We want to put our own cocktail machines on the counters of hotel lobbies and small bars, about 100 new ones a year. We own them, run them and pay for every repair, so I care more about the service van staying home than about a clever spec sheet. A guest puts down a glass, picks a number from a lit drinks list, keys it in and gets a mixed drink. We need fourteen ingredients. Eight are the fast sellers and should each take two 0.7 litre bottles; the other six go in by the dash, and 0.2 litres each is enough.

It has to fit a counter space 1,350 mm long and 260 deep, open above, stand no more than 700 high, and weigh under 40 kg empty so two people can carry it. Our glasses are 55 to 90 mm across and up to 145 high, 0.8 kg with ice and drink. Doses should be within 2 ml. Moving things about shouldn't add more than 10 seconds to a four-ingredient drink. Power comes from the 24 V, 120 W adapters we already stock, with the 5.5 x 2.5 barrel plug. If the power drops, nothing may keep pouring. If a full container empties itself by mistake, the counter should stay dry.

Bar staff must be able to take off and wash everything that holds or carries drink, and swap a dead dispensing unit, without tools. Guests are rough: reckon with 150 N on the keypad, 200 N from a hand leaning in where the glass goes, and 50 N sideways on a container or on the top of the drinks list. Sugar and water will get everywhere. I'd like to build it for under €3,000.

The designer's answer:

X runs along the machine, y to the rear from the front panel's face, z up from the counter.

**1. Fourteen containers in 1,350 × 260 mm**

Fourteen Ø100 tanks in a row need 1,400 mm. Fourteen Ø70 tanks fit, but 1.4 litres in a 64 mm bore stands 435 mm high and puts the top near 820 mm. A carousel at 75 mm pitch has a ring of 14 × 75 / π = 334 mm, too deep.

So I mix sizes: eight Ø100 tanks at 150 mm pitch, with six Ø50 tanks between them. In one line they would touch (50 + 25 = 75 mm), so the small ones stand 30 mm further forward, which leaves a gap of 5.8 mm. Below the lids they hold about 1.58 and 0.27 litres. The fifteenth, middle place takes keypad and drinks list.

**2. Move the glass, not the drink**

Pumps with 600 mm hoses of 6 mm bore would each hold back 17 ml, and give the operator fourteen pumps to maintain. Instead each tank drains through its own valve, and one carriage takes the glass along the row. The valves are bought 24 V units that open from zero pressure, since a nearly empty tank gives only 87 mm of head. A spring shuts each one when power fails.

**3. Weigh the dose**

Head falls from 319 to 87 mm as a large tank empties, so a timed valve would pour about twice as fast from a full tank. One 3 kg load cell under the seat replaces fourteen meters. Up to 3 ml is in the air at closing (4.8 mm stream, 168 mm drop), so the controller must shut early. Four set screws under the cup stop overload.

**4. Where the stream lands**

The nozzles stand 11 mm behind the seat's middle. A 55 mm glass at the front of its recess takes the stream's edge at 11 + 4 + 2.4 = 17.4 mm from its axis, inside a radius of about 25 mm. A wide glass stands on the mat's rim at z = 129.2, which leaves 161.8 mm under the nozzles.

**5. A track that lives with syrup**

Ball guides would clog. Four acetal V wheels run in grooves in the facing sides of two 15 × 30 mm aluminium rails, and drips fall between the rails. Held only at its ends, a rail would spread 1.2 mm under 20 N of wheel load (20 × 1184³ / (48 × 69,000 × 8,440)), so five pinned ties hold the gauge. With 200 N at mid-length and no help from the ties, the rail sees about 33 MPa at its tapped hole.

**6. Drive in the dry**

The carriage plate reaches through a 9 mm slot between splash wall and front panel, with 2 mm above and below. Belt, motor and drag chain lie behind.

- Need: 1.4 kg at 1 m/s² is 1.4 N, plus rolling and chain drag.
- Motor: a NEMA 17 stepper at 1.4 A gives 0.55 × 0.7 × 0.71 / 6.37 mm = 43 N at stall. I rate it at 25 N.
- Belt: 10 mm GT2, set to 28 N so neither run goes slack at 25 N. It loads the shaft with 56 N, 9.5 mm from the motor's face; check this against the chosen motor's data.
- Speed: 300 mm/s at 450 rpm, without a gearbox.
- Position: a full step is 0.2 mm and the narrowest glass leaves over 7 mm, so a home switch is enough as long as no steps are lost, and there is no encoder. The controller must home between drinks, and shut a valve whose dose doesn't reach the scale.

Buffers stop the carriage 5 mm past the outer nozzles.

**7. Tanks that lift off with their valves**

Tank, adaptor, pipe, elbow and valve come up as one. The valve's two tabs pull out of a socket in a dock on the panel, where it floats 1.5 mm in height and depth. Push-in collets release a dead valve by hand. Tanks are clear copolyester, which survives knocks. Each stands by a Ø30 peg in a closed clear socket that keeps spills out of the body and lets the light through. A 50 N knock near the top bends the peg to 50 × 247 / 2,650 = 4.7 MPa, before the notch effect at its R1.5 root.

**8. Body and spills**

Base, front panel and ribs are 1.5 mm steel, the rear cover 1 mm. The deck is 2 mm stainless because it gets wet at every refill. A rubber rim, 8 mm high, runs along its back and ends. The 8 mm aluminium end plates tie everything together. Each carries a bow grip over the machine's centre of mass, and a heel with a foot behind the body. The stainless tray holds 1,170 × 110 × 15.5 mm = 2.0 litres, more than a large tank.

**9. Keypad and leads**

A push at the middle of the sloping keypad points at its bracket's screws, so it hardly levers on the panel. The drinks list stands on the deck by its own spine.

Main and valve boards sit behind the panel under a drip roof. The carriage cable runs in a drag chain of 18 mm radius. The arm sweeps back to y = 84, so the two leads that rise from the floor are tied to the ribs at y = 114. Plugs are keyed, and the supply and switch plugs differ in ways.

**Making, at 100 machines a year**

- Body sheets, tray, ties, brackets, light and board trays: laser-cut and bent, no tooling. Flanges stop short of the corners. The tray's corners are welded.
- End plates: laser-cut, chamfered, countersunk. Heels: milled from 25 mm aluminium plate, tapped.
- Rails: sawn flat bar, groove milled, anodised; one piece serves both sides.
- Carriage plate: laser-cut, then milled. Belt clamp: milled.
- Tank bases, sockets, lids, wheels, wheel spacers, seat cup: turned. Tank tubes and outlet pipes: sawn; the tubes are also bored at the foot. Lid domes: spun.
- Keypad case, face and bracket, drinks-list holder, carriage cover, chain hanger, switch housing: nylon powder printing, since 100 a year does not pay for injection moulds.
- Valve docks: 1,400 a year, so moulded in PA6, with draft and cored to even walls.
- Mats: pressed silicone. Light panels: laser-cut acrylic. Circuit boards: etched and fitted with their parts.
- Bought: valves, fittings, motor, belt, bearings, chain, load cell, display, lights, switches, grips, rubber strips, fasteners.

**Assembly and service**

1. Press nuts and studs into the sheets. Fit splash wall, motor, idler, belt, chain and home switch to the base.
2. Build the carriage. Screw and pin the rails to their ties, slide them over the carriage's wheels from one end, screw the ties to the splash wall, clamp the belt.
3. Dress the front panel and mount it, then deck, rim, drinks list, and the end plates with grips and heels already on them.
4. Set the wheel eccentrics on the finished track, then fit the carriage cover.
5. Plug in the leads, close the rear cover, slide in the tray, lower the tanks.

For repairs the rear cover comes off after fourteen screws and a 17 mm drop, and opens boards and drive.

**Check against the brief**

- Fourteen ingredients, 1.4 and 0.2 litres: met, 1.58 and 0.27.
- Space: met, 1,290 × 255 × 630 mm over grips and heels. Behind the supply socket 29 mm are left for the plug; a straight one is to be tried with its lead's bend; if it doesn't fit, the socket must be set deeper.
- Under 40 kg: estimates run from 32 to 35 kg; to be weighed. Hand holes in the end plates could only open into the glass bay, an estimated 65 mm in front of the centre of mass, and the machine would tilt in the hands. So the plates are closed, and the grips stand over that centre, at y = 26; (1,350 − 1,290) / 2 = 30 mm stay free at each end. Carrying is to be tested too.
- Glasses: met to 145 mm high and from 55 mm wide. Missed for a 90 mm glass that stands more than 4.35 mm too far back: it touches the panel's screws. The mat needs a raised edge that centres wide glasses too; its shape has to be worked out on the bars' own glasses.
- 0.8 kg: met, on a 3 kg cell.
- 10 s of movement: met by calculation if the controller sorts the stops along the row; 2,100 mm at 300 mm/s plus five starts and stops is 8.5 s.
- 2 ml: to be tested, syrups above all.
- 24 V, 120 W: met, 24 × 1.7 A = 41 W.
- Shut without power: met by the springs.
- Dry counter: met by volume for a valve that stays open, on a level counter; splashing to be tested. From a plain deck a leak could run off at the back. The rim stands 121 mm behind the front edge and holds a leak back until the deck leans to the rear by 8 / 121 = 6.6%, so it runs off at the front into the tray, whose 2.0 litres take the 1.58 of a large tank, 12.3 mm deep. A lengthwise lean over 3.2 / 585 = 0.55% would spill it, so levelling feet must be added; to be tested with a full tank, also for seepage through the panel's light slots, since the base drains onto the counter.
- No tools: met for taking off and for valve changes. A valve is shut once it is off, so its inside is rinsed on the machine, with water in the tank. The buyer must be asked whether that will do; if not, the valve needs a way to open by hand.
- 200 N: the rails stand it by calculation, at 33 MPa, or 99 with a notch factor of 3, against about 170 at yield; the splash wall's share, and wheels and carriage under a hand on the seat, are to be tested.
- 150 N and 50 N: strength to be tested; stability met by calculation with empty tanks, as below, with a forward pull to be tested.
- €3,000: not costed; quotes for 100 machines are needed before release. One scale, one axis, untooled sheet and printed covers serve it.
- Few repairs: not shown. The lives of valves, wheels, belt and carriage cable have to be worked out for a bar's drinks a day, and proved in a long run with syrup.

The machine stands free. If its rearmost feet were those under the base, at y = 116, an estimated 45 N on top of the drinks list would lift the front feet with empty tanks, so it would rock before the 50 N is reached. By the same estimate about 140 N on the middle of the keypad would do so too. The heels therefore put a foot at y = 145 at each end; with the centre of mass at y = 26 the list takes 45 × (145 − 26) / (116 − 26) = 60 N and the keypad about 200 N, and the depth is 100 + 145 + 10 = 255 mm. A forward pull on the list lifts the rear feet at about 45 × (26 + 86) / (116 − 26) = 56 N, and one on a large tank's rim, 618 mm up instead of 606, at 55 N. That is close enough to need a test, and ballast in the base if it tips.

Two weak spots stay open. The keypad is drained, not sealed: it has to live through spilt syrup in a test, or get a seal round the display. The glass bay is open and has no emergency stop; the drive stalls at 43 N. A risk assessment must settle whether that calls for less motor current, a guard or a stop button.

**Wide glasses can still rub on the panel, and a full tank's leak can spill on a sloping counter**

The model that follows doesn't have the mat's centring edge or the levelling feet yet, and that holds up its release.

design.py (build123d, millimetres) builds the pieces and their assembly, and ends with product, the parts list, where each made piece names the folder of its shop programs. Its other words: bodies: what moves as one, the first standing still; joins: how the copies of a body hold; joints: a tree, each at 0 in the pose drawn; stops: copies that meet at the end of a range; couples: gears, screws, belts and cables; followers: pushed along until they touch; cables: drawn only; order: each copy with the way it comes from, and how far; show: about six seconds of the product at work; in_place: wound, tied or threaded where it sits; carries: the load of its use; yearly: how many are made in a year; spec: the ratings, loads, sizes and flows of such a product; drives: what moves each axis; tools: tool points with their payload; tolerances: datums, sizes and fits that matter, by piece. Part 1 of 4:

FILE: design.py
"""Gravity-fed cocktail machine: fourteen tanks and valves over one belt-driven, weighing glass carriage.

Sizes are in the machine's frame: X along the rails, Y to the rear, Z up, the face of the front panel at y = 0.
The whole machine then stands a quarter turn round, with its front toward +x.
"""
import math

from build123d import *


RIGHT, LEFT, REAR, FORE, UP, DOWN = (1, 0, 0), (-1, 0, 0), (0, 1, 0), (0, -1, 0), (0, 0, 1), (0, 0, -1)
SIDES = (-1, 1)

# Standard parts, by thread
CLEAR = {3: 3.4, 4: 4.5, 5: 5.5}  # clearance holes
WIDE = {3: 4, 4: 5.5, 5: 6}  # clearance holes that lie across bends
CLINCH = {3: (4.2, 6.3, 1.5), 4: (5.4, 7.9, 2), 5: (6.4, 8.7, 2)}  # hole, body, height
LOCK_NUT = {3: (5.5, 2.4, 4), 4: (7, 3.2, 5), 5: (8, 4.7, 6.2)}  # flats, hexagon, height
WASHER, HEAVY_WASHER = (3.2, 7, 0.5), (4.3, 12, 1.6)  # bore, outside, thickness
SINK = 2.24  # ISO 10642 head over thread
INSERT_D, INSERT_L, INSERT_HOLE = 4, 4, 6

# Body
INNER, END_T = 592, 8
FRONT, BACK, DECK = -100, 132, 358
END_BOTTOM, END_R = 2, 15
END_BREAK, EDGE_BREAK = 0.5, 0.3  # cut edges that a hand meets are broken: on the end plates, and on sheet, which is drawn sharp
GRIP_Y, GRIP_Z, GRIP_PITCH, GRIP_H, GRIP_D, GRIP_TAP = 26, 320, 128, 45, 10, 12  # over the centre of mass
SHEET, DECK_T, COVER_T, BRACKET_T = 1.5, 2, 1, 2
FOOT_D, FOOT_H = 20, 3
FLOOR, CEILING, COVER_Y = FOOT_H + SHEET, DECK - DECK_T, BACK - DECK_T
REAR_FACE = COVER_Y - COVER_T
FLANGE, SHORT_FLANGE = 22, 10
BASE_FRONT, BASE_END_H, BASE_REAR_H = -98, 18, 48
SLOT_Z = (85, 94)  # between splash wall and front panel
TOP_FLANGE, WALL_FOOT, WALL_FOOT_HALF = 20, 20, 540
WALL_Y = SHORT_FLANGE + 3  # behind the panel's lower flange, whose drips fall before it
DRIP_LIP = ((0, 33), (0, 27), (-5.5, 23.5), (-6, 24.5))  # y from the wall, and z
DRAINS, DRAIN_D = [(x, 46) for x in (-400, -100, 100, 400)], 6
FEET = [(x, y) for x in (-572, -215, 215, 572) for y in (-86, 116)]
HEEL, HEEL_T = ((80, 26), (80, 52), (125, 52), (155, 22), (155, FOOT_H), (133, FOOT_H), (121, 26)), 25  # y and z, clear of the end screws
HEEL_FEET = [(s * (INNER + END_T + HEEL_T / 2), 145) for s in SIDES]  # these keep the machine from rocking back
HEEL_SCREWS = [(90, 39), (118, 39)]
PLATE_SCREWS = [(GRIP_Y + s * GRIP_PITCH / 2, GRIP_Z) for s in SIDES] + HEEL_SCREWS  # from inside the end plates
DECK_RIM, DECK_RIM_X, DECK_RIM_Y = (6, 8), 585, 127  # width and height; inside the deck's bends and their reliefs
BASE_END_SCREWS = [(y, 13.5) for y in (-80, 62, 110)]
PANEL_END_SCREWS = [(13, z) for z in (115, 205, 295)]
DECK_END_SCREWS = [(y, 344.5) for y in (45, 105)]
DECK_FLANGE_Y = (26, 122)
DECK_SCREWS = [(s * x, 11.5) for s in SIDES for x in (112.5, 337.5, 562.5)]
COVER_XS, COVER_LOW, COVER_HIGH = (-560, -280, 0, 280, 560), 32, 345
COVER_Z, COVER_DROP = (22, 352), 17  # the deck's flange laps over the cover, which drops so far to come off
WALL_FEET = [(s * x, WALL_Y + 11.5) for s in SIDES for x in (100, 320, 525)]
RIB_XS, RIB_WEB = (-187.5, 187.5), -13  # line of fasteners, and the web beside it
RIB_TAB_Y, RIB_FRONT_Z, RIB_REAR_Z = (90, 122), (115, 325), (55, 330)
RIB_STUD_ZS, RIB_NUT_ZS, RIB_FOOT_YS, RIB_TOP_Y = (140, 265), (110, 240), (98, 114), 112
LOOM, LIGHT_WAY, DRIVE_WAY = (60, 307), (45, 205), (100, 150)  # grommets in the ribs, y and z
GROMMET_HOLE = 20
LEAD_OUT = 20  # from a plug or grommet to the corner of its lead's bend
INLET, INLET_NOTCH = (25, 22), 16  # supply socket, x and z, clear of the vents above
VENTS, VENT, VENT_PITCH, VENT_COUNT = [(-480, 150), (480, 150), (-100, 290), (100, 290)], (40, 4), 12, 10
TRAY_HALF, TRAY_Y, TRAY_TOP, TRAY_T = 586, (FRONT, WALL_Y - 1), 22, 1
GLIDE, GLIDE_XS = (20, 100, 1), (-520, 0, 520)  # keep the tray off the paint
TRAY_Z = FLOOR + GLIDE[2]
ROCKER, ROCKER_CUT = (-570, 321), (19.2, 13)

# Lights
BAR_X, BAR_ZS = 403, (174, 233)
BAR_SLOT, BAR_PITCH, BAR_STUDS, BAR_SIZE = (72, 5), 77, 246, (262, 18)
BARS = [(s * BAR_X, z) for s in SIDES for z in BAR_ZS]
BAR_FIXINGS = [(x + s * BAR_STUDS / 2, z) for x, z in BARS for s in SIDES]
ACRYLIC_T, SPACER_L = 3, 6
CARRIER_Y = SHEET + ACRYLIC_T + SPACER_L
STRIP_W, STRIP_H, BAR_STRIP_L, TANK_STRIP_L = 10, 2, 225, 1100
LIGHT_TRAY_HALF, LIGHT_TRAY_Y, HANGER_L = 565, (18, 76), 25
LIGHT_TRAY_Z = DECK - HANGER_L
LIGHT_TRAY_POSTS = [(x, 47) for x in (-487.5, -112.5, 112.5, 487.5)]

# Tanks and valves
PITCH = 75
STATIONS = [k for k in range(-7, 8) if k]  # the keypad takes the middle place
VALVE_XS = [k * PITCH for k in STATIONS]
LARGE_D, LARGE_Y, LARGE_TUBE = 100, 62, 241
SMALL_D, SMALL_Y, SMALL_TUBE = 50, 32, 191
TANKS = [(k * PITCH, LARGE_Y if k % 2 else SMALL_Y) for k in STATIONS]
LARGE_TANKS = [t for t in TANKS if t[1] == LARGE_Y]
SMALL_TANKS = [t for t in TANKS if t[1] == SMALL_Y]
TUBE_WALL, SEAT_WALL, CEMENT_GAP = 3, 2, 0.2  # the tube's foot is bored to size for the cemented lap
SOCKET_HOLE, SOCKET_D, SOCKET_PITCH, SOCKET_L = 40.4, 40, 1.5, 15  # M40 x 1.5
SOCKET_FLANGE, SOCKET_RIM, SOCKET_BORE, SOCKET_DEPTH, SOCKET_PILOT, SOCKET_RELIEF = 48, 3, 30.2, 16, 1, (37.8, 2.5)
SOCKET_NUT, SOCKET_NUT_ROOM = (43, 5), 51  # flats and height, and the circle in which it turns
SOCKET_WASHER = (40.4, 47, 1.5)  # covers the thread relief
TANK_Z = DECK + SOCKET_RIM
BASE_H, BASE_LAP, PEG_D, PEG_L, PEG_R = 16, 8, 30, 15, 1.5  # the peg keeps a knocked tank upright
SUMP_D, SUMP_Z, FUNNEL_Z = 8, 6, 17  # the sump's floor lies above the outlet's, and drains
OUTLET_Z, OUTLET_FLAT = 8, 1.5
OUTLET_D, OUTLET_PITCH, OUTLET_THREAD, OUTLET_CORE, OUTLET_DRILL = 9.73, 0.907, 8, 8.8, 10  # G1/8
PIPE_D, PIPE_BORE, PORT_DEPTH = 8, 6, 16.5  # 8 mm push-in tube, and how deep it goes into each port
COLLET_D = 7.9  # collet and seal of a push-in port as one tight bore
ADAPTOR_THREAD, ADAPTOR_L, ELBOW_L = 6, 20, 21
LID_PLAY, LID_DEPTH, LID_RIM, LID_BOSS_D, LID_BOSS_H = 1.6, 8, 2, 24, 7.2
DOME_FLAT, DOME_R, DOME_ANGLE, DOME_T, DOME_HOLE = 13, 140, 15.3, 0.8, 6.5
VENT_D, VENT_AT = 1.5, 20
KNOB_D, KNOB_H, KNOB_THREAD, KNOB_L, KNOB_RELIEF = 18, 3.5, 6, 15, (4.6, 2)
LARGE_TOP, SMALL_TOP = TANK_Z + BASE_H + LARGE_TUBE, TANK_Z + BASE_H + SMALL_TUBE
VALVE_Y = -40  # pours 11 behind the seat's middle, into glasses 55 to 90 wide and up to 160 high
VALVE_Z, VALVE_HALF, VALVE_TOP, NOZZLE_L = 331, 17, 24.5, 40
COIL_HALF, COIL_Y = 11, (10, 28)
TAB, TAB_X, TAB_Y, HOOD_Z = (0.5, 2.8, 9), 2.5, 34, 9  # the coil's two flat tabs point down from under a hood
DOCK_HALF, DOCK_FRONT, DOCK_PLAY, DOCK_FLOAT = 14, 14, 0.3, 1.5  # the valve hangs on its tank, and floats in height and depth
DOCK_BACK, DOCK_Z, DRAFT, SHUT_DRAFT = Plane.XZ.offset(VALVE_Y), (-16, 6), 0.6, 3
DOCK_CORE_DEPTH = 8.3
DOCK_CORES = [(0, -12, 13, 3.5), *[(s * 10, z, 3, high) for s in SIDES for z, high in ((1.5, 4.5), (-10.3, 7))]]  # x, z, width, height: for even walls
CONTACT_HALF, CONTACT_Y, CONTACT_Z, CONTACT_NECK = 6, 30.5, (-8, 3.5), (4.8, 7)
DOCK_SCREW_X, VALVE_LEAD_Z, LEAD_BUSH_D, LEAD_BUSH_L = 10, -4, 6, 4  # a driver passes under the light tray
SEAT_Y, DIAPHRAGM_Y, PLUNGER_L, STROKE, ORIFICE = 4, (10, 11), 21, 2, 5
PORT_Z = VALVE_TOP - PORT_DEPTH
ELBOW_Z = TANK_Z + OUTLET_Z
PIPE_Y = VALVE_Y + ELBOW_L - PORT_DEPTH
LARGE_OUTLET_Y, SMALL_OUTLET_Y = LARGE_Y - LARGE_D / 2 + OUTLET_FLAT, SMALL_Y - SMALL_D / 2 + OUTLET_FLAT
OUTLETS = [(x, LARGE_OUTLET_Y if y == LARGE_Y else SMALL_OUTLET_Y) for x, y in TANKS]

# Rails and carriage
RAIL_W, RAIL_H, RAIL_R, RAIL_Z = 15, 30, 1.5, 56
RAIL_YS = (-62.5, -14.5)
RAIL_SCREW_ZS, TRACK_Z = (63, 79), 75.5
TRACK_MOUTH, TRACK_DEPTH = 10, 2.5  # 90 degree wheel groove
RAIL_END_THREAD, RAIL_END_DRILL, RAIL_TIE_THREAD, RAIL_TIE_DRILL = 14, 17, 8, 11
TIE_XS, TIE_W, TIE_SCREW_Z = (-560, -280, 0, 280, 560), 24, 42
TIE_PIN, TIE_PIN_X, TIE_PIN_HOLE = (3, 8), 7, (2.98, 8)  # reamed through tie and rail while gauge blocks set the rails
TIE_PINS = [(-s * TIE_PIN_X, y) for s, y in zip(SIDES, RAIL_YS)]
TRAVEL = 530
CAR_HALF, CAR_Y, CAR_TOP, CAR_WALL, CAR_R = 59, (-98, -4), 122, 2.5, 6
APRON_Y, APRON_Z = -74, 46
PLATE_Z, PLATE_T, PLATE_HALF, PLATE_Y = 87, 5, 56, (-95, -7)
PLATE_TOP = PLATE_Z + PLATE_T
NOSE_Y, BUFFER_D, BUFFER_H = (-46, -31), 10, 3
ARM_HALF, ARM_END, NECK_HALF = 20, 36, 13
CABLE_GROOVE, CABLE_GROOVE_DEPTH, CABLE_GROOVE_Y = 5, 3.2, (-20, 57)
GROOVE_DRAIN = (0, 2)  # over the drip tray
LOOP, LOOP_Y = (10, 5), 48.5  # inside of a closed cable tie, and its place on the arm
LOOP_HOLES = [(s * (LOOP[0] + 1) / 2, LOOP_Y) for s in SIDES]
RIB_LOOPS = [(114, z) for z in (60, 120)]  # two ties on each rib hold a lead behind drag chain and carriage arm
WHEEL_D, WHEEL_W, WHEEL_FLAT, WHEEL_BORE, WHEEL_WEB, WHEEL_SPACER_D = 24, 11, 6, 15.92, 13, 12
WHEEL_OFF, WHEEL_SPACER, WHEEL_HOLE, ECCENTRIC, ECCENTRIC_HOLE = 9.95, 6, 5.1, 0.8, 7.2  # the eccentrics press each wheel 0.05 into its groove
SET_WHEELS = [(s * 47, RAIL_YS[0] + RAIL_W / 2 + WHEEL_OFF) for s in SIDES]
FIXED_WHEELS = [(s * 17, RAIL_YS[1] - RAIL_W / 2 - WHEEL_OFF) for s in SIDES]
WHEELS = SET_WHEELS + FIXED_WHEELS
ECCENTRICS = [(x + s * ECCENTRIC, y) for s, (x, y) in zip(SIDES, SET_WHEELS)]  # on top of the plate, free for a socket
WHEEL_BEARING, IDLER_BEARING = (5, 8.5, 16, 5), (4, 5.6, 9, 4)  # bore, inner ring, outside, width
CAR_SCREWS = [(s * 50, y) for s in SIDES for y in (-87, -15)]  # from above, so that the cover lifts off the eccentrics
CELL_X, CELL_Y, CELL_L, CELL_S, CELL_PITCH, CELL_PAIR, CELL_SPACER = -13, -63, 80, 12.7, 15, 27.5, 1.5
CELL_FIXED = [CELL_X - CELL_PAIR + s * CELL_PITCH / 2 for s in SIDES]
CELL_FREE = [CELL_X + CELL_PAIR + s * CELL_PITCH / 2 for s in SIDES]
CELL_Z = PLATE_TOP + CELL_SPACER
CUP_Y, CUP_Z = sum(CAR_Y) / 2, CELL_Z + CELL_S + CELL_SPACER
CUP_D, CUP_H, CUP_FLOOR, CUP_ROOM, CUP_LEDGE, CUP_BORE, CUP_GAP = 74, 19.5, 4, 65, 11.5, 69, 1.5
DISC_D, RING, RING_LEAD, RING_LEAD_D = 68, (36, 50, 3.2), (-10, 1), 8
DISC_TOP = CUP_Z + CUP_LEDGE + ACRYLIC_T
KERB_D, KERB_H = 80.5, 3.5  # stands round the cup, under the mat's skirt
MAT_D, MAT_T, MAT_WALL, MAT_SKIRT, MAT_SEAT, MAT_MOUTH = 87, 1, 1.5, 3.5, 63, 66
STOP_R, STOP_ASIDE, STOP_L, STOP_GAP, STOP_HOLE = 31, 8, 20, 0.1, 5.5  # each is set to meet the cup under 3 kg
STOPS = [(s * STOP_R, CUP_Y) for s in SIDES] + [(s * STOP_ASIDE, CUP_Y + s * STOP_R) for s in SIDES]

# Drive
PULLEY_X, MOTOR_Y, IDLER_Y, BELT_Y = 567, 42, 53, 32.5
TEETH, BELT_PITCH, BELT_W, BELT_T = 20, 2, 10, 0.63
PULLEY_D, PULLEY_FLANGE, PULLEY_FACE, PULLEY_HUB = 12.22, 16, 11, 7
PULLEY_Z = PLATE_Z - BELT_T - PULLEY_D / 2
IDLER_W = PULLEY_FACE + 2
MOTOR_S, MOTOR_L, MOTOR_HOLES, MOTOR_PILOT = 42.3, 48, 31, 22  # NEMA 17
MOTOR_SCREWS = [(a * MOTOR_HOLES / 2, b * MOTOR_HOLES / 2) for a in SIDES for b in SIDES]
BRACKET_W, BRACKET_FOOT, BRACKET_STUD = 44, 24, (15, -14)
IDLER_BRACKET_T = 3  # keeps the overhung idler square to the belt
TENSION = 8  # travel of the idler in its slot
SLEEVE_D, SLEEVE_BORE, SLEEVE_L, POST_D = 5.6, 4.1, 5, 14
POST_L = IDLER_Y - IDLER_BRACKET_T - BELT_Y - IDLER_W / 2
CLAMP, CLAMP_R, CLAMP_X, CLAMP_SCREW = (2 * NECK_HALF, 26, 5), 2, 8, 9
CLAMP_TEETH, CLAMP_GROOVE = 12, (12, 1.2, 0.8)  # GT2 teeth, six for each end of the belt
CLAMP_SCREWS = [(a * CLAMP_X, BELT_Y + b * CLAMP_SCREW) for a in SIDES for b in SIDES]
CHAIN_Y, CHAIN_R, CHAIN_OUT, CHAIN_IN, CHAIN_PITCH = 70, 18, 15, 10, 20
CHAIN_FIXED, CHAIN_MOVING, CHAIN_BEND, CHAIN_END, CHAIN_EAR = -36, 10, 296, 18, 3
CHAIN_TOP = FLOOR + 2 * CHAIN_R + CHAIN_OUT
CHAIN_STUDS = [(CHAIN_FIXED + CHAIN_END / 2, CHAIN_Y + s * 13) for s in SIDES]
COMB_X, COMB_Z = CHAIN_FIXED - 6, (4.1, 5.9)
HANGER_HALF = 14
HANGER_SCREWS = [(CHAIN_MOVING + CHAIN_END / 2, CHAIN_Y + s * 9.5) for s in SIDES]
HOME, HOME_T, HOME_HOLES = (CHAIN_MOVING - TRAVEL - 9.5, 84, 70), 6.4, 9.5  # the lever has 1.3 left when the buffer is met
HOME_SETTING = 4  # travel of the switch housing in its slots
LEVER_PIVOT = (-8.6, 7.6)
HOME_STUDS = [(HOME[0] - 3, y) for y in (103, 115)]

# Keypad: its own frame has the origin at the top edge of the face, y up the face and z out of it
KEYPAD_TOP, KEYPAD_TILT = (0, -10, 429), 36
KEYPAD = Pos(KEYPAD_TOP) * Rot(90 - KEYPAD_TILT, 0, 0)
KEYPAD_W, KEYPAD_L, KEYPAD_T, KEYPAD_WALL, KEYPAD_R = 100, 148, 25, 2.5, 6
WEEP_XS, WEEP_W = (39, 43.5), 2  # slots that drain the case's lowest corners, outside the glass's rim
FACE_T, FACE_RIM, FACE_SCREW_Y, FACE_BOSS = 2.5, 1.5, -13, 6.5
DISPLAY_Y, DISPLAY = -56, (60, 46)
DISPLAY_SCREWS = [(a * 37.5, DISPLAY_Y + b * 22) for a in SIDES for b in SIDES]
KEYS_Y, KEY_PITCH, KEY_D, KEY_COLUMNS = -115, 12.5, 9, (-30, -17.5, -5, 30)
KEYS = [(x, (1.5 - row) * KEY_PITCH) for row in range(4) for x in KEY_COLUMNS]
KEYMAT, KEYMAT_WEB, KEYMAT_RIM, KEY_PROUD = (73, 53), 1, 1.5, 1.5
KEYMAT_LIP, KEYMAT_SQUEEZE = 0.5, 0.8
MOUNT_W, MOUNT_Z, MOUNT_ON_CASE = 72, (311, 364), (-112, -62)
MOUNT_SCREW_X, MOUNT_SCREW_ZS, MOUNT_CASE_YS, MOUNT_PAD = 27, (321, 343), (-102, -72), 5
DUCT_Z, DUCT, COLLAR = 335, (32, 10), (37, 15)  # cable way
MENU_Y, MENU_H, MENU_R, MENU_RIM = (-4, 8), 177, 8, 3
MENU_LIP, MENU_BACK = 1.2, 2
MENU_LEAD_X, MENU_LEAD_Y, MENU_LEAD_WAY = 10, 2, (8, 17)  # its mouth lies behind the drinks list
BACKLIGHT, BACKLIGHT_Z = (93, 168, 3), 4
MENU_PANEL, MENU_PLAY = (96, 174), 0.8
MENU_SCREW_X, MENU_SCREW_Z, TONGUE_W, TONGUE_T, TONGUE_ZS = 20, 424, 84, 6, (-17.5, 30, 110)
SPINE_W, SPINE_T, SPINE_TOP, MENU_FOOT_T, MENU_FEET = 24, 14, 165, 5, [(0, 26), (0, 38)]  # the holder's spine stands on the deck

# Boards: size, screw holes, and plugs as reference: (kind, x, y, turn, side)
BOARD_T, BOARD_HOLE, STANDOFF_L = 1.6, 3.2, 8
ELECTRICS_HALF, ELECTRICS_Z, ROOF = 170, (182, 300), 42
TRAY_SCREWS = [(s * 82, z) for s in SIDES for z in (195, 281)]
BOARD_Y, BOARD_Z, VALVE_BOARD_X = SHEET + STANDOFF_L, 238, 128
MAIN_SIZE, VALVE_SIZE, KEY_SIZE, SCALE_SIZE = (130, 90), (70, 90), (90, 56), (84, 32)
MAIN_HOLES, VALVE_HOLES, KEY_HOLES, SCALE_HOLES = (
    [(a * x, b * y) for b in SIDES for a in SIDES] for x, y in ((60, 40), (30, 40), (41, 22), (38, 11)))
PLUG_KINDS = {  # ways, pitch, the housing's span across the pin row, height with the plug in
    **{f"PH{ways}": (ways, 2, (-2.8, 1.7), 8) for ways in (2, 3, 5, 6, 8)},
    "XH4": (4, 2.5, (-3.4, 2.35), 9.8), **{f"VH{ways}": (ways, 3.96, (-4.8, 3.7), 16.5) for ways in (2, 3)},
    "PH2 side": (2, 2, (-8.2, 1.35), 4.8), "PH4 side": (4, 2, (-8.2, 1.35), 4.8), "PH5 side": (5, 2, (-8.2, 1.35), 4.8)}
MAIN_PLUGS = {
    "J1": ("VH2", -47, -36, 0, 1), "J2": ("VH3", -14, -36, 0, 1), "J3": ("XH4", 37, -37, 0, 1), "J4": ("PH3", 46, 39, 0, 1),
    "J5": ("PH8", 59, 20, 90, 1), "J6": ("PH8", -59, 20, 90, 1), "J7": ("PH6", -10, 39, 0, 1), "J8": ("PH5", 28, 39, 0, 1),
    "J9": ("PH2", 59, -16, 90, 1), "J10": ("PH2", 59, -4, 90, 1), "J11": ("PH2", -59, -16, 90, 1), "J12": ("PH2", -59, -4, 90, 1),
    "J13": ("PH2", -34, 39, 0, 1), "J14": ("PH2", -45, 39, 0, 1)}
VALVE_PLUGS = {**{f"J{k + 1}": ("PH2", 21, 33 - 11 * k, 90, 1) for k in range(7)}, "J8": ("PH8", -29, 0, 90, 1)}
KEY_PLUGS = {"J1": ("PH6", 11, 19, 0, -1), "J2": ("PH4 side", 12, -20, 90, -1), "J3": ("PH2 side", 12, -11, 90, -1)}
SCALE_PLUGS = {"J1": ("PH5 side", 0, -10, 0, -1), "J2": ("PH4 side", -26, -8, 0, 1), "J3": ("PH2 side", -13, -8, 0, 1)}
MAIN_BOARD = Plane((0, BOARD_Y, BOARD_Z), LEFT, REAR).location
VALVE_BOARDS = [Plane((s * VALVE_BOARD_X, BOARD_Y, BOARD_Z), (s, 0, 0), REAR).location for s in SIDES]
KEY_BOARD = KEYPAD * Pos(0, KEYS_Y, -FACE_BOSS - BOARD_T)
SCALE_Y = -23.5
SCALE_STOP = (STOPS[-1][0], STOPS[-1][1] - SCALE_Y)  # the rear overload screw passes through the board
SCALE_BOARD = Pos(0, SCALE_Y, PLATE_TOP + SPACER_L)
BOARDS = {"Main board-1": (MAIN_BOARD, MAIN_PLUGS), "Valve board-1": (VALVE_BOARDS[0], VALVE_PLUGS),
          "Valve board-2": (VALVE_BOARDS[1], VALVE_PLUGS), "Keypad board-1": (KEY_BOARD, KEY_PLUGS),
          "Scale board-1": (SCALE_BOARD, SCALE_PLUGS)}

# Patterns that two pieces share
RAIL_SCREWS = [(y, z) for y in RAIL_YS for z in RAIL_SCREW_ZS]
END_SCREWS = BASE_END_SCREWS + PANEL_END_SCREWS + DECK_END_SCREWS
RIB_STUDS = [(x, z) for x in RIB_XS for z in RIB_STUD_ZS]
RIB_NUTS = [(x, z) for x in RIB_XS for z in RIB_NUT_ZS]
RIB_TOPS = [(x, RIB_TOP_Y) for x in RIB_XS]
RIB_FEET = [(x, y) for x in RIB_XS for y in RIB_FOOT_YS]
COVER_SCREWS = [(x, COVER_LOW) for x in COVER_XS] + RIB_NUTS
BRACKET_STUDS = [(a * PULLEY_X + b * BRACKET_STUD[0], y + BRACKET_STUD[1]) for a, y in zip(SIDES, (MOTOR_Y, IDLER_Y)) for b in SIDES]
DOCK_SCREWS = [(x + s * DOCK_SCREW_X, VALVE_Z + VALVE_LEAD_Z) for x in VALVE_XS for s in SIDES]
MOUNT_SCREWS = [(s * MOUNT_SCREW_X, z) for s in SIDES for z in MOUNT_SCREW_ZS]
CASE_MOUNTS = [(s * MOUNT_SCREW_X, y) for s in SIDES for y in MOUNT_CASE_YS]
MENU_SCREWS = [(k * MENU_SCREW_X, MENU_SCREW_Z) for k in (-1, 0, 1)]
SCALE_SCREWS = [(x, SCALE_Y + y) for x, y in SCALE_HOLES]
KEY_SCREWS = [(x, KEYS_Y + y) for x, y in KEY_HOLES]


# Features, each added to the piece that is being built

def at(point, way):
    """The place at point whose z axis points that way."""
    return Plane(origin=point, z_dir=way).location


def middle(span):
    return (span[0] + span[1]) / 2


def length(span):
    return abs(span[1] - span[0])


def both(half):
    return -half, half


def block(xs, ys, zs, mode=Mode.ADD, r=0):
    """A box over three spans, its upright edges rounded by r."""
    with BuildSketch(Plane.XY.offset(min(zs))) as plan:
        with Locations((middle(xs), middle(ys))):
            RectangleRounded(length(xs), length(ys), r) if r else Rectangle(length(xs), length(ys))
    extrude(plan.sketch, amount=length(zs), mode=mode)


def bosses(points, way, d, height, mode=Mode.ADD):
    with Locations(*[at(p, way) for p in points]):
        Cylinder(d / 2, height, align=(Align.CENTER, Align.CENTER, Align.MIN), mode=mode)


def holes(points, way, d, depth):
    bosses(points, way, d, depth, Mode.SUBTRACT)


def countersunk_holes(points, way, thread, depth):
    with Locations(*[at(p, -Vector(way)) for p in points]):
        CounterSinkHole(CLEAR[thread] / 2, SINK * thread / 2, depth, 90)


def half_section(*points):
    """The outline (radius, z) of a round piece."""
    with BuildSketch(Plane.XZ) as section:
        Polygon(*points, align=None)
    return section.sketch


def flange(corner, out, way, width, height, t):
    """A square bend of inside radius t. The sheet runs out to corner, the middle of the sharp outer edge, and turns that way."""
    with BuildSketch(Plane(corner, out, Vector(out).cross(Vector(way)))) as section:
        with BuildLine():
            CenterArc((-2 * t, 2 * t), 2 * t, -90, 90)
            Polyline((0, 2 * t), (0, height), (-t, height), (-t, 2 * t))
            CenterArc((-2 * t, 2 * t), t, -90, 90)
            Line((-2 * t, t), (-2 * t, 0))
        make_face()
    extrude(section.sketch, amount=width / 2, both=True)


# Body

def make_end_plate_blank(side):
    """The inner face is x = 0."""
    with BuildPart() as plate:
        with BuildSketch(Plane.YZ) as outline:
            with Locations((FRONT, END_BOTTOM)):
                Rectangle(BACK - FRONT, DECK - END_BOTTOM, align=Align.MIN)
            fillet(outline.vertices().group_by(Axis.Y)[-1].sort_by(Axis.X)[0], END_R)
            fillet(outline.vertices().filter_by(lambda v: v.X > BACK - 1 or v.Y < END_BOTTOM + 1), 3)
        extrude(amount=side * END_T)
    return plate.part


def make_end_plate(side):
    with BuildPart() as plate:
        add(make_end_plate_blank(side))
        chamfer(plate.faces().filter_by(Axis.X).edges(), END_BREAK)
        countersunk_holes([(side * END_T, y, z) for y, z in END_SCREWS], (-side, 0, 0), 5, END_T)
        countersunk_holes([(0, y, z) for y, z in PLATE_SCREWS], (side, 0, 0), 5, END_T)  # grip and heel
        holes([(0, y, z) for y, z in RAIL_SCREWS], (side, 0, 0), WIDE[5], END_T)  # these leave the rails at their pinned gauge
    return plate.part


def make_left_end_plate():
    return make_end_plate(-1)


def make_right_end_plate():
    return make_end_plate(1)


def make_heel():
    """Holds a foot behind the body, beside the way of the rear cover. Tapped through, it fits both ends."""
    with BuildPart() as heel:
        with BuildSketch(Plane.YZ):
            Polygon(*HEEL, align=None)
        extrude(amount=HEEL_T / 2, both=True)
        chamfer(heel.faces().filter_by(Axis.X).edges(), END_BREAK)
        holes([(-HEEL_T / 2, y, z) for y, z in HEEL_SCREWS], RIGHT, 5, HEEL_T)
    return heel.part


def make_base():
    half, ys = INNER - 2 * SHEET, (BASE_FRONT, REAR_FACE - 2 * SHEET)
    end = (BASE_FRONT, ys[1] - 2)
    with BuildPart() as base:
        block(both(half), ys, (FOOT_H, FLOOR))
        flange((0, REAR_FACE, FOOT_H), REAR, UP, 2 * half - 4, BASE_REAR_H, SHEET)
        for s in SIDES:
            flange((s * INNER, middle(end), FOOT_H), (s, 0, 0), UP, length(end), BASE_END_H, SHEET)
            holes([(s * INNER, y, z) for y, z in BASE_END_SCREWS], (-s, 0, 0), CLINCH[5][0], SHEET)
        holes([(x, REAR_FACE, COVER_LOW) for x in COVER_XS], FORE, CLINCH[4][0], SHEET)
        holes([(INLET[0], REAR_FACE, INLET[1])], FORE, 12.2, SHEET)  # M12 barrel socket
        holes([(x, y, FOOT_H) for x, y in WALL_FEET + RIB_FEET], UP, WIDE[4], SHEET)
        holes([(x, y, FOOT_H) for x, y in BRACKET_STUDS], UP, 4, SHEET)
        holes([(x, y, FOOT_H) for x, y in CHAIN_STUDS + HOME_STUDS], UP, 3, SHEET)
        holes([(x, y, FOOT_H) for x, y in DRAINS], UP, DRAIN_D, SHEET)
    return base.part


def make_splash_wall():
    """Closes the body below the slot of the carriage arm, and carries the rail ties."""
    ys = (WALL_Y, WALL_Y + SHEET)
    with BuildPart() as wall:
        block(both(WALL_FOOT_HALF), ys, (FLOOR + 2 * SHEET, SLOT_Z[0]))
        block(both(TRAY_HALF), ys, (FLOOR + 3 * SHEET, SLOT_Z[0]))
        block(both(INNER - 0.5), ys, (TRAY_TOP + 1, SLOT_Z[0]))
        flange((0, WALL_Y, FLOOR), DOWN, REAR, 2 * WALL_FOOT_HALF, WALL_FOOT, SHEET)
        holes([(x, y, FLOOR) for x, y in WALL_FEET], UP, CLINCH[4][0], SHEET)
        holes([(x, WALL_Y, TIE_SCREW_Z) for x in TIE_XS], REAR, CLINCH[4][0], SHEET)
    return wall.part


def make_front_panel():
    half, zs = INNER - 2 * SHEET, (SLOT_Z[1] + 2 * SHEET, CEILING - 2 * SHEET)
    with BuildPart() as panel:
        with BuildSketch(Plane.XZ):
            with Locations((0, middle(zs))):
                Rectangle(2 * half, length(zs))
            with Locations(*BARS), GridLocations(BAR_PITCH, 0, 3, 1):
                SlotOverall(*BAR_SLOT, mode=Mode.SUBTRACT)
            with Locations(ROCKER):
                Rectangle(*ROCKER_CUT, mode=Mode.SUBTRACT)  # 21 x 15 rocker switch
            with Locations((0, DUCT_Z)):
                SlotOverall(COLLAR[0] + 1, COLLAR[1] + 1, mode=Mode.SUBTRACT)
        extrude(amount=-SHEET)
        flange((0, 0, CEILING), UP, REAR, 2 * half - 4, TOP_FLANGE, SHEET)
        flange((0, 0, SLOT_Z[1]), DOWN, REAR, 2 * half - 4, SHORT_FLANGE, SHEET)
        for s in SIDES:
            flange((s * INNER, 0, middle(zs)), (s, 0, 0), REAR, length(zs) - 4, FLANGE, SHEET)
            holes([(s * INNER, y, z) for y, z in PANEL_END_SCREWS], (-s, 0, 0), CLINCH[5][0], SHEET)
        holes([(x, y, CEILING) for x, y in DECK_SCREWS], DOWN, CLINCH[4][0], SHEET)
        holes([(x, y, CEILING) for x, y in SMALL_TANKS], DOWN, SOCKET_NUT_ROOM, SHEET)
        holes([(x, 0, z) for x, z in DOCK_SCREWS + MOUNT_SCREWS + TRAY_SCREWS], REAR, WIDE[3], SHEET)
        holes([(x, 0, VALVE_Z + VALVE_LEAD_Z) for x in VALVE_XS], REAR, LEAD_BUSH_D + 2, SHEET)
        holes([(x, 0, z) for x, z in BAR_FIXINGS], REAR, 3, SHEET)
        holes([(x, 0, z) for x, z in RIB_STUDS], REAR, 4, SHEET)
    return panel.part


def make_deck():
    half, zs = INNER - 2 * DECK_T, (CEILING, DECK)
    with BuildPart() as deck:
        block(both(half), (0, BACK - 2 * DECK_T), zs)
        block(both(INNER - 0.5), (0, DECK_FLANGE_Y[0] - 3), zs)
        flange((0, BACK, DECK), REAR, DOWN, 2 * half - 6, FLANGE, DECK_T)
        for s in SIDES:
            block((s * (half - DECK_T), s * INNER), (DECK_FLANGE_Y[0] - 3, DECK_FLANGE_Y[0]), zs, Mode.SUBTRACT)  # bend relief
            flange((s * INNER, middle(DECK_FLANGE_Y), DECK), (s, 0, 0), DOWN, length(DECK_FLANGE_Y), FLANGE, DECK_T)
            holes([(s * INNER, y, z) for y, z in DECK_END_SCREWS], (-s, 0, 0), CLINCH[5][0], DECK_T)
        holes([(x, BACK, COVER_HIGH) for x in COVER_XS], FORE, WIDE[4], DECK_T)
        holes([(x, y, DECK) for x, y in MENU_FEET], DOWN, CLINCH[4][0], DECK_T)
        holes([(x, y, DECK) for x, y in TANKS], DOWN, SOCKET_HOLE, DECK_T)
        holes([(x, y, DECK) for x, y in DECK_SCREWS + RIB_TOPS], DOWN, WIDE[4], DECK_T)
        holes([(x, y, DECK) for x, y in LIGHT_TRAY_POSTS], DOWN, CLINCH[3][0], DECK_T)
    return deck.part


def make_rib():
    """Stands behind the belt and the drag chain, and reaches over them to the front panel"""
    bend = 2 * SHEET
    (y0, y1), (f0, f1), (r0, r1) = RIB_TAB_Y, RIB_FRONT_Z, RIB_REAR_Z
    with BuildPart() as rib:
        with BuildSketch(Plane.YZ.offset(RIB_WEB)) as web:
            Polygon((y0, FLOOR + bend), (y1, FLOOR + bend), (y1, r0), (REAR_FACE - bend, r0), (REAR_FACE - bend, r1), (y1, r1),
                    (y1, CEILING - bend), (y0, CEILING - bend), (y0, f1), (SHEET + bend, f1), (SHEET + bend, f0), (y0, f0), align=None)
            fillet(web.vertices().filter_by(lambda v: abs(v.X - y0) < 1 and f0 - 1 < v.Y < f1 + 1), 6)
            with Locations(LOOM, LIGHT_WAY, DRIVE_WAY):
                Circle(GROMMET_HOLE / 2, mode=Mode.SUBTRACT)
            with Locations(*RIB_LOOPS), Locations(*[(x, 0) for x, _ in LOOP_HOLES]):
                Circle(CLEAR[3] / 2, mode=Mode.SUBTRACT)
        extrude(amount=SHEET)
        flange((RIB_WEB, middle(RIB_TAB_Y), FLOOR), DOWN, RIGHT, length(RIB_TAB_Y), FLANGE, SHEET)
        flange((RIB_WEB, middle(RIB_TAB_Y), CEILING), UP, RIGHT, length(RIB_TAB_Y), FLANGE, SHEET)
        flange((RIB_WEB, SHEET, middle(RIB_FRONT_Z)), FORE, RIGHT, length(RIB_FRONT_Z), FLANGE, SHEET)
        flange((RIB_WEB, REAR_FACE, middle(RIB_REAR_Z)), REAR, RIGHT, length(RIB_REAR_Z), FLANGE, SHEET)
        holes([(0, y, FLOOR) for y in RIB_FOOT_YS], UP, CLINCH[4][0], SHEET)
        holes([(0, RIB_TOP_Y, CEILING)], DOWN, CLINCH[4][0], SHEET)
        holes([(0, SHEET, z) for z in RIB_STUD_ZS], REAR, WIDE[4], SHEET)
        holes([(0, REAR_FACE, z) for z in RIB_NUT_ZS], FORE, CLINCH[4][0], SHEET)
    return rib.part


def make_rear_cover():
    outer, zs = INNER - 1, COVER_Z
    with BuildPart() as cover:
        with BuildSketch(Plane.XZ):
            with Locations((0, middle(zs))):
                Rectangle(2 * (outer - 2 * COVER_T), length(zs))
            with Locations(*VENTS), GridLocations(VENT_PITCH, 0, VENT_COUNT, 1):
                SlotOverall(*VENT, rotation=90, mode=Mode.SUBTRACT)
            with Locations(*COVER_SCREWS):
                Circle(WIDE[4] / 2, mode=Mode.SUBTRACT)
            with Locations(*[(x, COVER_HIGH) for x in COVER_XS]):
                Circle(CLINCH[4][0] / 2, mode=Mode.SUBTRACT)
            with Locations(INLET):
                SlotCenterToCenter(2 * COVER_DROP, INLET_NOTCH, rotation=90, mode=Mode.SUBTRACT)
        extrude(amount=COVER_T)
        for s in SIDES:
            flange((s * outer, 0, middle(RIB_REAR_Z)), (s, 0, 0), FORE, length(RIB_REAR_Z), SHORT_FLANGE, COVER_T)
    return cover.part


def make_drip_tray():
    """The flanges close at the corners to a seam of 0.2; the welds that shut it are not drawn"""
    t, high = TRAY_T, TRAY_TOP - TRAY_Z
    x, y = TRAY_HALF, length(TRAY_Y) / 2
    with BuildPart() as tray:
        block(both(x - 2 * t), both(y - 2 * t), (0, t))
        for s in SIDES:
            flange((0, s * y, 0), (0, s, 0), UP, 2 * x - 5 * t, high, t)
            flange((s * x, 0, 0), (s, 0, 0), UP, 2 * y - 5 * t, high, t)
            block(both(x), (s * (y - t), s * y), (3 * t, high))
            block((s * (x - t), s * x), both(y - t - 0.2), (3 * t, high))
    return tray.part


def make_electronics_tray():
    """Carries the boards under a drip roof"""
    with BuildPart() as tray:
        block(both(ELECTRICS_HALF), (0, SHEET), (ELECTRICS_Z[0], ELECTRICS_Z[1] - 2 * SHEET))
        flange((0, 0, ELECTRICS_Z[1]), UP, REAR, 2 * ELECTRICS_HALF, ROOF, SHEET)
        holes([(x, 0, z) for x, z in TRAY_SCREWS + board_posts()], REAR, CLINCH[3][0], SHEET)
    return tray.part


def board_posts():
    return [(x, BOARD_Z + z) for x, z in MAIN_HOLES] + [(s * VALVE_BOARD_X + x, BOARD_Z + z) for s in SIDES for x, z in VALVE_HOLES]


def make_light_tray():
    """Hangs under the tank sockets and carries their two LED strips"""
    with BuildPart() as tray:
        block(both(LIGHT_TRAY_HALF), (LIGHT_TRAY_Y[0] + 2 * SHEET, LIGHT_TRAY_Y[1] - 2 * SHEET), (-SHEET, 0))
        for s, y in zip(SIDES, LIGHT_TRAY_Y):
            flange((0, y, -SHEET), (0, s, 0), UP, 2 * LIGHT_TRAY_HALF, SHORT_FLANGE, SHEET)
        holes([(x, y, 0) for x, y in LIGHT_TRAY_POSTS], DOWN, WIDE[3], SHEET)
    return tray.part


def make_bar_strip(t):
    with BuildPart() as strip:
        with BuildSketch():
            RectangleRounded(*BAR_SIZE, 3)
            with GridLocations(BAR_STUDS, 0, 2, 1):
                SlotOverall(5, CLEAR[3], mode=Mode.SUBTRACT)
        extrude(amount=t)
    return strip.part


def make_diffuser():
    return make_bar_strip(ACRYLIC_T)


def make_light_carrier():
    return make_bar_strip(SHEET)


# Tanks

def make_tank_tube(d, height):
    with BuildPart() as tube:
        with BuildSketch():
            Circle(d / 2)
            Circle(d / 2 - TUBE_WALL, mode=Mode.SUBTRACT)
        extrude(amount=height)
        holes([(0, 0, 0)], UP, d - 2 * SEAT_WALL, BASE_LAP + CEMENT_GAP)
    return tube.part


def make_large_tank_tube():
    return make_tank_tube(LARGE_D, LARGE_TUBE)


def make_small_tank_tube():
    return make_tank_tube(SMALL_D, SMALL_TUBE)


def make_tank_base(d):
    """A funnel floor drains into a sump, and from there forward through the outlet adaptor."""
    r, lap, top, peg = d / 2, (d - CEMENT_GAP) / 2 - SEAT_WALL, BASE_H + BASE_LAP, PEG_D / 2
    mouth = Vector(0, OUTLET_FLAT - r, OUTLET_Z)
    with BuildPart() as base:
        revolve(half_section((0, -PEG_L), (peg - 1, -PEG_L), (peg, 1 - PEG_L), (peg, 0), (r - 0.5, 0), (r, 0.5), (r, BASE_H), (lap, BASE_H), (lap, top - 0.3),
                             (lap - 0.3, top), (r - TUBE_WALL - 0.5, top), (SUMP_D / 2, FUNNEL_Z), (SUMP_D / 2, SUMP_Z), (0, SUMP_Z)), Axis.Z)
        fillet(base.edges().filter_by(GeomType.CIRCLE).filter_by(lambda e: abs(e.radius - peg) + abs(e.arc_center.Z) < 0.01), PEG_R)
        block(both(r), (-r, mouth.Y), (0, BASE_H), Mode.SUBTRACT)
        holes([mouth], REAR, OUTLET_D, OUTLET_THREAD)  # G1/8
        holes([mouth], REAR, OUTLET_CORE, OUTLET_DRILL)
        holes([(0, 0, OUTLET_Z)], FORE, PIPE_BORE, r)
    return base.part


def make_large_tank_base():
    return make_tank_base(LARGE_D)


def make_small_tank_base():
    return make_tank_base(SMALL_D)


def make_tank_socket():
    """A closed clear cup with a nut under the deck: it holds the tank, lets the light through and keeps spills out of the body"""
    r, bore, floor = SOCKET_D / 2, SOCKET_BORE / 2, SOCKET_RIM - SOCKET_DEPTH
    neck, relief = SOCKET_RELIEF[0] / 2, -SOCKET_PILOT - SOCKET_RELIEF[1]
    with BuildPart() as socket:
        revolve(half_section((0, -SOCKET_L), (neck, -SOCKET_L), (r, r - neck - SOCKET_L), (r, relief), (neck, relief), (neck, -SOCKET_PILOT), (r, -SOCKET_PILOT),
                             (r, 0), (SOCKET_FLANGE / 2, 0), (SOCKET_FLANGE / 2, SOCKET_RIM),
                             (bore + PEG_R, SOCKET_RIM), (bore, SOCKET_RIM - PEG_R), (bore, floor), (0, floor)), Axis.Z)
    return socket.part


def pipe_length(outlet_y):
    """From the stop in the elbow to the stop in the adaptor."""
    return outlet_y - ADAPTOR_L + PORT_DEPTH - PIPE_Y


def make_outlet_pipe():
    return make_ring(PIPE_BORE, PIPE_D, pipe_length(LARGE_OUTLET_Y))


def make_short_outlet_pipe():
    return make_ring(PIPE_BORE, PIPE_D, pipe_length(SMALL_OUTLET_Y))


def dock_body(depth):
    """The block between the dock's cheeks, from the panel forward."""
    with BuildSketch(DOCK_BACK) as outline:
        with Locations((0, middle(DOCK_Z))):
            Rectangle(2 * DOCK_HALF - 2, length(DOCK_Z))
    extrude(outline.sketch, amount=depth, taper=SHUT_DRAFT)


def make_valve_dock():
    """In the valve's frame. Its cheeks guide the coil down onto the valve socket, which lies shut in between dock and panel."""
    back, front, inside = -VALVE_Y, COIL_Y[1] + DOCK_FLOAT, COIL_HALF + DOCK_PLAY
    neck, socket = CONTACT_NECK[0] + DOCK_PLAY, CONTACT_HALF + DOCK_PLAY
    with BuildPart() as dock:
        with BuildSketch(DOCK_BACK) as cheeks:
            Polygon((inside, -VALVE_HALF), (DOCK_HALF, -VALVE_HALF), (DOCK_HALF, VALVE_HALF), (inside + 1.2, VALVE_HALF), (inside, VALVE_HALF - 3), align=None)
            fillet(cheeks.vertices().group_by(Axis.X)[-1], 0.8)
            mirror(about=Plane.YZ)
        extrude(amount=back - DOCK_FRONT, dir=FORE, taper=DRAFT)
        dock_body(back - front)
        fillet(dock.edges().filter_by(lambda e: abs(e.center().Y - front) < 0.01 and abs(e.center().X) > inside), 1)
        with BuildSketch(DOCK_BACK):
            with Locations((0, middle(CONTACT_Z))):
                RectangleRounded(2 * socket, length(CONTACT_Z) + 2 * DOCK_PLAY, 0.6)
            with Locations((0, DOCK_Z[1])):
                Rectangle(2 * neck, 6)
            for x, z, width, height in DOCK_CORES:
                with Locations((x, z)):
                    RectangleRounded(width, height, 1)
        extrude(amount=DOCK_CORE_DEPTH, dir=FORE, taper=DRAFT, mode=Mode.SUBTRACT)
        block(both(neck - 0.1), (front, back - DOCK_CORE_DEPTH), (CONTACT_Z[0], DOCK_Z[1]), Mode.SUBTRACT)
        holes([(s * DOCK_SCREW_X, back, VALVE_LEAD_Z) for s in SIDES], FORE, 2.3, DOCK_CORE_DEPTH)
    return dock.part


def make_lid_plug():
    r, plug = LARGE_D / 2, (LARGE_D - LID_PLAY) / 2 - TUBE_WALL
    with BuildPart() as lid:
        revolve(half_section((0, -LID_DEPTH), (plug - 1, -LID_DEPTH), (plug, 1 - LID_DEPTH), (plug, 0), (r - 1, 0), (r - 1, LID_RIM),
                             (LID_BOSS_D / 2, LID_RIM), (LID_BOSS_D / 2, LID_BOSS_H), (0, LID_BOSS_H)), Axis.Z)
        Hole(KNOB_THREAD / 2)
        with Locations((0, VENT_AT)):
            Hole(VENT_D / 2)  # breathes under the dome
    return lid.part


def make_lid_dome():
    centre = (DOME_FLAT, -DOME_R)
    with BuildPart() as dome:
        with BuildSketch(Plane.XZ):
            with BuildLine():
                inside = CenterArc(centre, DOME_R, 90, -DOME_ANGLE)
                outside = CenterArc(centre, DOME_R + DOME_T, 90, -DOME_ANGLE)
                Line(inside @ 1, outside @ 1)
                Polyline(inside @ 0, (DOME_HOLE / 2, 0), (DOME_HOLE / 2, DOME_T), outside @ 0)
            make_face()
        revolve(axis=Axis.Z)
    return dome.part


def make_lid_knob():
    r, stem, neck, relief = KNOB_D / 2, KNOB_THREAD / 2, KNOB_RELIEF[0] / 2, -KNOB_RELIEF[1]
    with BuildPart() as knob:
        revolve(half_section((0, -KNOB_L), (neck, -KNOB_L), (stem, stem - neck - KNOB_L), (stem, relief), (neck, relief), (neck, 0),
                             (r, 0), (r, KNOB_H - 1.5), (r - 4, KNOB_H), (0, KNOB_H)), Axis.Z)
    return knob.part


def make_small_lid():
    r, plug = SMALL_D / 2, (SMALL_D - LID_PLAY) / 2 - TUBE_WALL
    with BuildPart() as lid:
        revolve(half_section((0, -LID_DEPTH), (plug - 1, -LID_DEPTH), (plug, 1 - LID_DEPTH), (plug, 0), (r, 0), (r, LID_RIM - 0.5), (r - 0.5, LID_RIM), (0, LID_RIM)), Axis.Z)
        Hole(VENT_D / 2)
    return lid.part


# Rails and carriage

def make_rail():
    """The groove faces +y; the rear rail is the same piece turned round."""
    y, z, floor = RAIL_W / 2, TRACK_Z - RAIL_Z, TRACK_MOUTH / 2 - TRACK_DEPTH
    with BuildPart() as rail:
        with BuildSketch(Plane.YZ):
            RectangleRounded(RAIL_W, RAIL_H, RAIL_R, align=(Align.CENTER, Align.MIN))
            Polygon((y, z + TRACK_MOUTH / 2), (y - TRACK_DEPTH, z + floor), (y - TRACK_DEPTH, z - floor), (y, z - TRACK_MOUTH / 2), align=None, mode=Mode.SUBTRACT)
        extrude(amount=INNER, both=True)
        for s in SIDES:
            holes([(s * INNER, 0, h - RAIL_Z) for h in RAIL_SCREW_ZS], (-s, 0, 0), 5, RAIL_END_THREAD)
            holes([(s * INNER, 0, h - RAIL_Z) for h in RAIL_SCREW_ZS], (-s, 0, 0), 4.2, RAIL_END_DRILL)
        holes([(x, 0, 0) for x in TIE_XS], UP, 4, RAIL_TIE_THREAD)
        holes([(x, 0, 0) for x in TIE_XS], UP, 3.3, RAIL_TIE_DRILL)
        holes([(x + TIE_PIN_X, 0, 0) for x in TIE_XS], UP, *TIE_PIN_HOLE)
    return rail.part


def make_rail_tie():
    """Screwed and pinned to both rails, it holds their gauge against the wheels' preload"""
    with BuildPart() as tie:
        block(both(TIE_W / 2), (RAIL_YS[0] - RAIL_W / 2 + 1, WALL_Y - 2 * BRACKET_T), (-BRACKET_T, 0))
        flange((0, WALL_Y, 0), REAR, DOWN, TIE_W, FLANGE, BRACKET_T)
        holes([(0, y, 0) for y in RAIL_YS], DOWN, CLEAR[4], BRACKET_T)
        holes([(x, y, 0) for x, y in TIE_PINS], DOWN, TIE_PIN_HOLE[0], BRACKET_T)
        holes([(0, WALL_Y, TIE_SCREW_Z - RAIL_Z)], FORE, WIDE[4], BRACKET_T)
    return tie.part


def make_wheel():
    r, w, flat, bore = WHEEL_D / 2, WHEEL_W / 2, WHEEL_FLAT / 2, WHEEL_BORE / 2
    web = w - WHEEL_BEARING[3]
    upper = [(r, flat), (r - w + flat, w), (bore + 0.3, w), (bore, w - 0.3), (bore, web), (WHEEL_WEB / 2, web)]
    with BuildPart() as wheel:
        revolve(half_section(*upper, *[(x, -z) for x, z in reversed(upper)]), Axis.Z)
    return wheel.part

def make_wheel_spacer():
    """Its small end bears on the inner ring alone"""
    bore, r = WHEEL_HOLE / 2, WHEEL_SPACER_D / 2
    with BuildPart() as spacer:
        revolve(half_section((bore, 0), (4, 0), (4, 1), (r, 2), (r, WHEEL_SPACER), (bore, WHEEL_SPACER)), Axis.Z)
    return spacer.part


def make_carriage_plate():
    """Its arm reaches through the slot to the belt and the drag chain; its noses meet the buffers"""
    zs, tail = (0, PLATE_T), (CHAIN_Y - HANGER_HALF, CHAIN_Y + HANGER_HALF)
    with BuildPart() as plate:
        block(both(PLATE_HALF), PLATE_Y, zs, r=4)
        block(both(CAR_HALF), NOSE_Y, zs, r=1)
        block(both(ARM_HALF), (CUP_Y, ARM_END), zs, r=3)
        block(both(NECK_HALF), (0, tail[1]), zs, r=3)
        block((0, CHAIN_MOVING + CHAIN_END), tail, zs, r=3)
        with BuildSketch():
            SlotCenterPoint((0, middle((CABLE_GROOVE_Y[1], CHAIN_Y + 2))), (0, CHAIN_Y + 2), 8)  # the cable drops through here
        extrude(amount=PLATE_T, mode=Mode.SUBTRACT)
        with BuildSketch(Plane.XY.offset(PLATE_T)):
            SlotCenterPoint((0, middle(CABLE_GROOVE_Y)), (0, CABLE_GROOVE_Y[1]), CABLE_GROOVE)
        extrude(amount=-CABLE_GROOVE_DEPTH, mode=Mode.SUBTRACT)
        holes([(x, y, 0) for x, y in FIXED_WHEELS], UP, WHEEL_HOLE, PLATE_T)
        holes([(x, y, 0) for x, y in ECCENTRICS], UP, ECCENTRIC_HOLE, PLATE_T)
        holes([(x, y, 0) for x, y in CLAMP_SCREWS + HANGER_SCREWS + LOOP_HOLES + [GROOVE_DRAIN]], UP, CLEAR[3], PLATE_T)
        holes([(x, y, 0) for x, y in SCALE_SCREWS], UP, 3, PLATE_T)
        holes([(x, y, 0) for x, y in CAR_SCREWS + STOPS], UP, 4, PLATE_T)
        countersunk_holes([(x, CELL_Y, 0) for x in CELL_FIXED], UP, 5, PLATE_T)
    return plate.part


def make_carriage_cover():
    """z = 0 is the underside of the carriage plate; the apron hangs before the front rail."""
    top, low, w = CAR_TOP - PLATE_Z, APRON_Z - PLATE_Z, CAR_WALL
    with BuildPart() as cover:
        block(both(CAR_HALF), CAR_Y, (low, top), r=CAR_R)
        fillet(cover.edges().group_by(Axis.Z)[-1], 2)
        block(both(CAR_HALF - w), (CAR_Y[0] + w, CAR_Y[1] - w), (low, top - w), Mode.SUBTRACT, CAR_R - w)
        block(both(CAR_HALF), (APRON_Y, 0), (low, 0), Mode.SUBTRACT)
        block(both(CAR_HALF), (NOSE_Y[0] - 0.5, NOSE_Y[1] + 0.5), (0, PLATE_T + 2), Mode.SUBTRACT)
        block(both(ARM_HALF + 0.5), (CUP_Y, 0), (0, PLATE_T + 1), Mode.SUBTRACT)
        for x, y in CAR_SCREWS:
            s = math.copysign(1, x)
            block((x - s * 4.5, s * (CAR_HALF - 1)), (y - 4.5, y + 4.5), (PLATE_T, top - w), r=1)
        countersunk_holes([(x, y, top) for x, y in CAR_SCREWS], DOWN, 4, top - PLATE_T)
        bosses([(0, CUP_Y, top)], UP, KERB_D, KERB_H)
        holes([(0, CUP_Y, top - w)], UP, CUP_D + 2 * CUP_GAP, w + KERB_H)
    return cover.part


def make_cell_spacer():
    with BuildPart() as spacer:
        with BuildSketch():
            RectangleRounded(CELL_PITCH + 11, CELL_S, 2)
            with GridLocations(CELL_PITCH, 0, 2, 1):
                Circle(CLEAR[5] / 2, mode=Mode.SUBTRACT)
        extrude(amount=CELL_SPACER)
    return spacer.part


def make_seat_cup():
    """Stands on the free end of the load cell alone, and holds the light ring under the opal disc."""
    r, bore, room = CUP_D / 2, CUP_BORE / 2, CUP_ROOM / 2
    with BuildPart() as cup:
        revolve(half_section((0, 0), (r, 0), (r, CUP_H - 0.5), (r - 0.5, CUP_H), (bore + 0.5, CUP_H), (bore, CUP_H - 0.5),
                             (bore, CUP_LEDGE), (room, CUP_LEDGE), (room, CUP_FLOOR), (0, CUP_FLOOR)), Axis.Z)
        countersunk_holes([(x, CELL_Y - CUP_Y, CUP_FLOOR) for x in CELL_FREE], DOWN, 4, CUP_FLOOR)
        holes([(*RING_LEAD, 0)], UP, RING_LEAD_D, CUP_FLOOR)
    return cup.part


def make_seat_disc():
    with BuildPart() as disc:
        bosses([(0, 0, 0)], UP, DISC_D, ACRYLIC_T)
    return disc.part


def make_seat_mat():
    """A clear cap that peels off for washing. It lines the seat, covers the cup's rim, and its skirt drips outside the cover's kerb."""
    r, wall, rim = MAT_D / 2, CUP_BORE / 2, CUP_Z + CUP_H - DISC_TOP
    hem, top = rim - MAT_SKIRT, rim + 2
    with BuildPart() as mat:
        revolve(half_section((0, 0), (wall - 0.5, 0), (wall, rim), (r - MAT_WALL - 0.1, rim), (r - MAT_WALL, hem), (r, hem), (r - 0.1, rim + 0.5), (r - 0.8, rim + 1.2),
                             (CUP_D / 2, top), (MAT_MOUTH / 2, top), (MAT_SEAT / 2, MAT_T), (0, MAT_T)), Axis.Z)
    return mat.part


# Drive

def bracket(top, t):
    """The angle that carries motor or idler: y = 0 is its rear face, z = 0 the floor."""
    block(both(BRACKET_W / 2), (-t, 0), (2 * t, PULLEY_Z - FLOOR + top))
    flange((0, 0, 0), DOWN, FORE, BRACKET_W, BRACKET_FOOT, t)
    holes([(s * BRACKET_STUD[0], BRACKET_STUD[1], 0) for s in SIDES], UP, CLEAR[4], t)


def make_motor_bracket():
    z = PULLEY_Z - FLOOR
    with BuildPart() as angle:
        bracket(BRACKET_W / 2, BRACKET_T)
        fillet(angle.edges().filter_by(Axis.Y).group_by(Axis.Z)[-1], 4)
        holes([(0, 0, z)], FORE, MOTOR_PILOT + 0.3, BRACKET_T)  # NEMA 17 face
        holes([(a, 0, z + b) for a, b in MOTOR_SCREWS], FORE, CLEAR[3], BRACKET_T)
    return angle.part


def make_idler_bracket():
    with BuildPart() as angle:
        bracket(10, IDLER_BRACKET_T)
        fillet(angle.edges().filter_by(Axis.Y).group_by(Axis.Z)[-1], 4)
        with BuildSketch(Plane.XZ):
            with Locations((0, PULLEY_Z - FLOOR)):
                SlotCenterToCenter(TENSION, CLEAR[4])
        extrude(amount=IDLER_BRACKET_T, mode=Mode.SUBTRACT)
    return angle.part


def make_idler_post():
    """Tapped M4 through: the idler's bolt enters at the tip, the tension screw from behind the bracket."""
    with BuildPart() as post:
        revolve(half_section((2, 0), (POST_D / 2, 0), (POST_D / 2, POST_L - 4), (SLEEVE_D / 2, POST_L - 1), (SLEEVE_D / 2, POST_L), (2, POST_L)), Axis.Z)
    return post.part


def make_ring(bore, outside, height):
    with BuildPart() as ring:
        bosses([(0, 0, 0)], UP, outside, height)
        Hole(bore / 2)
    return ring.part


def make_idler_sleeve():
    return make_ring(SLEEVE_BORE, SLEEVE_D, SLEEVE_L)
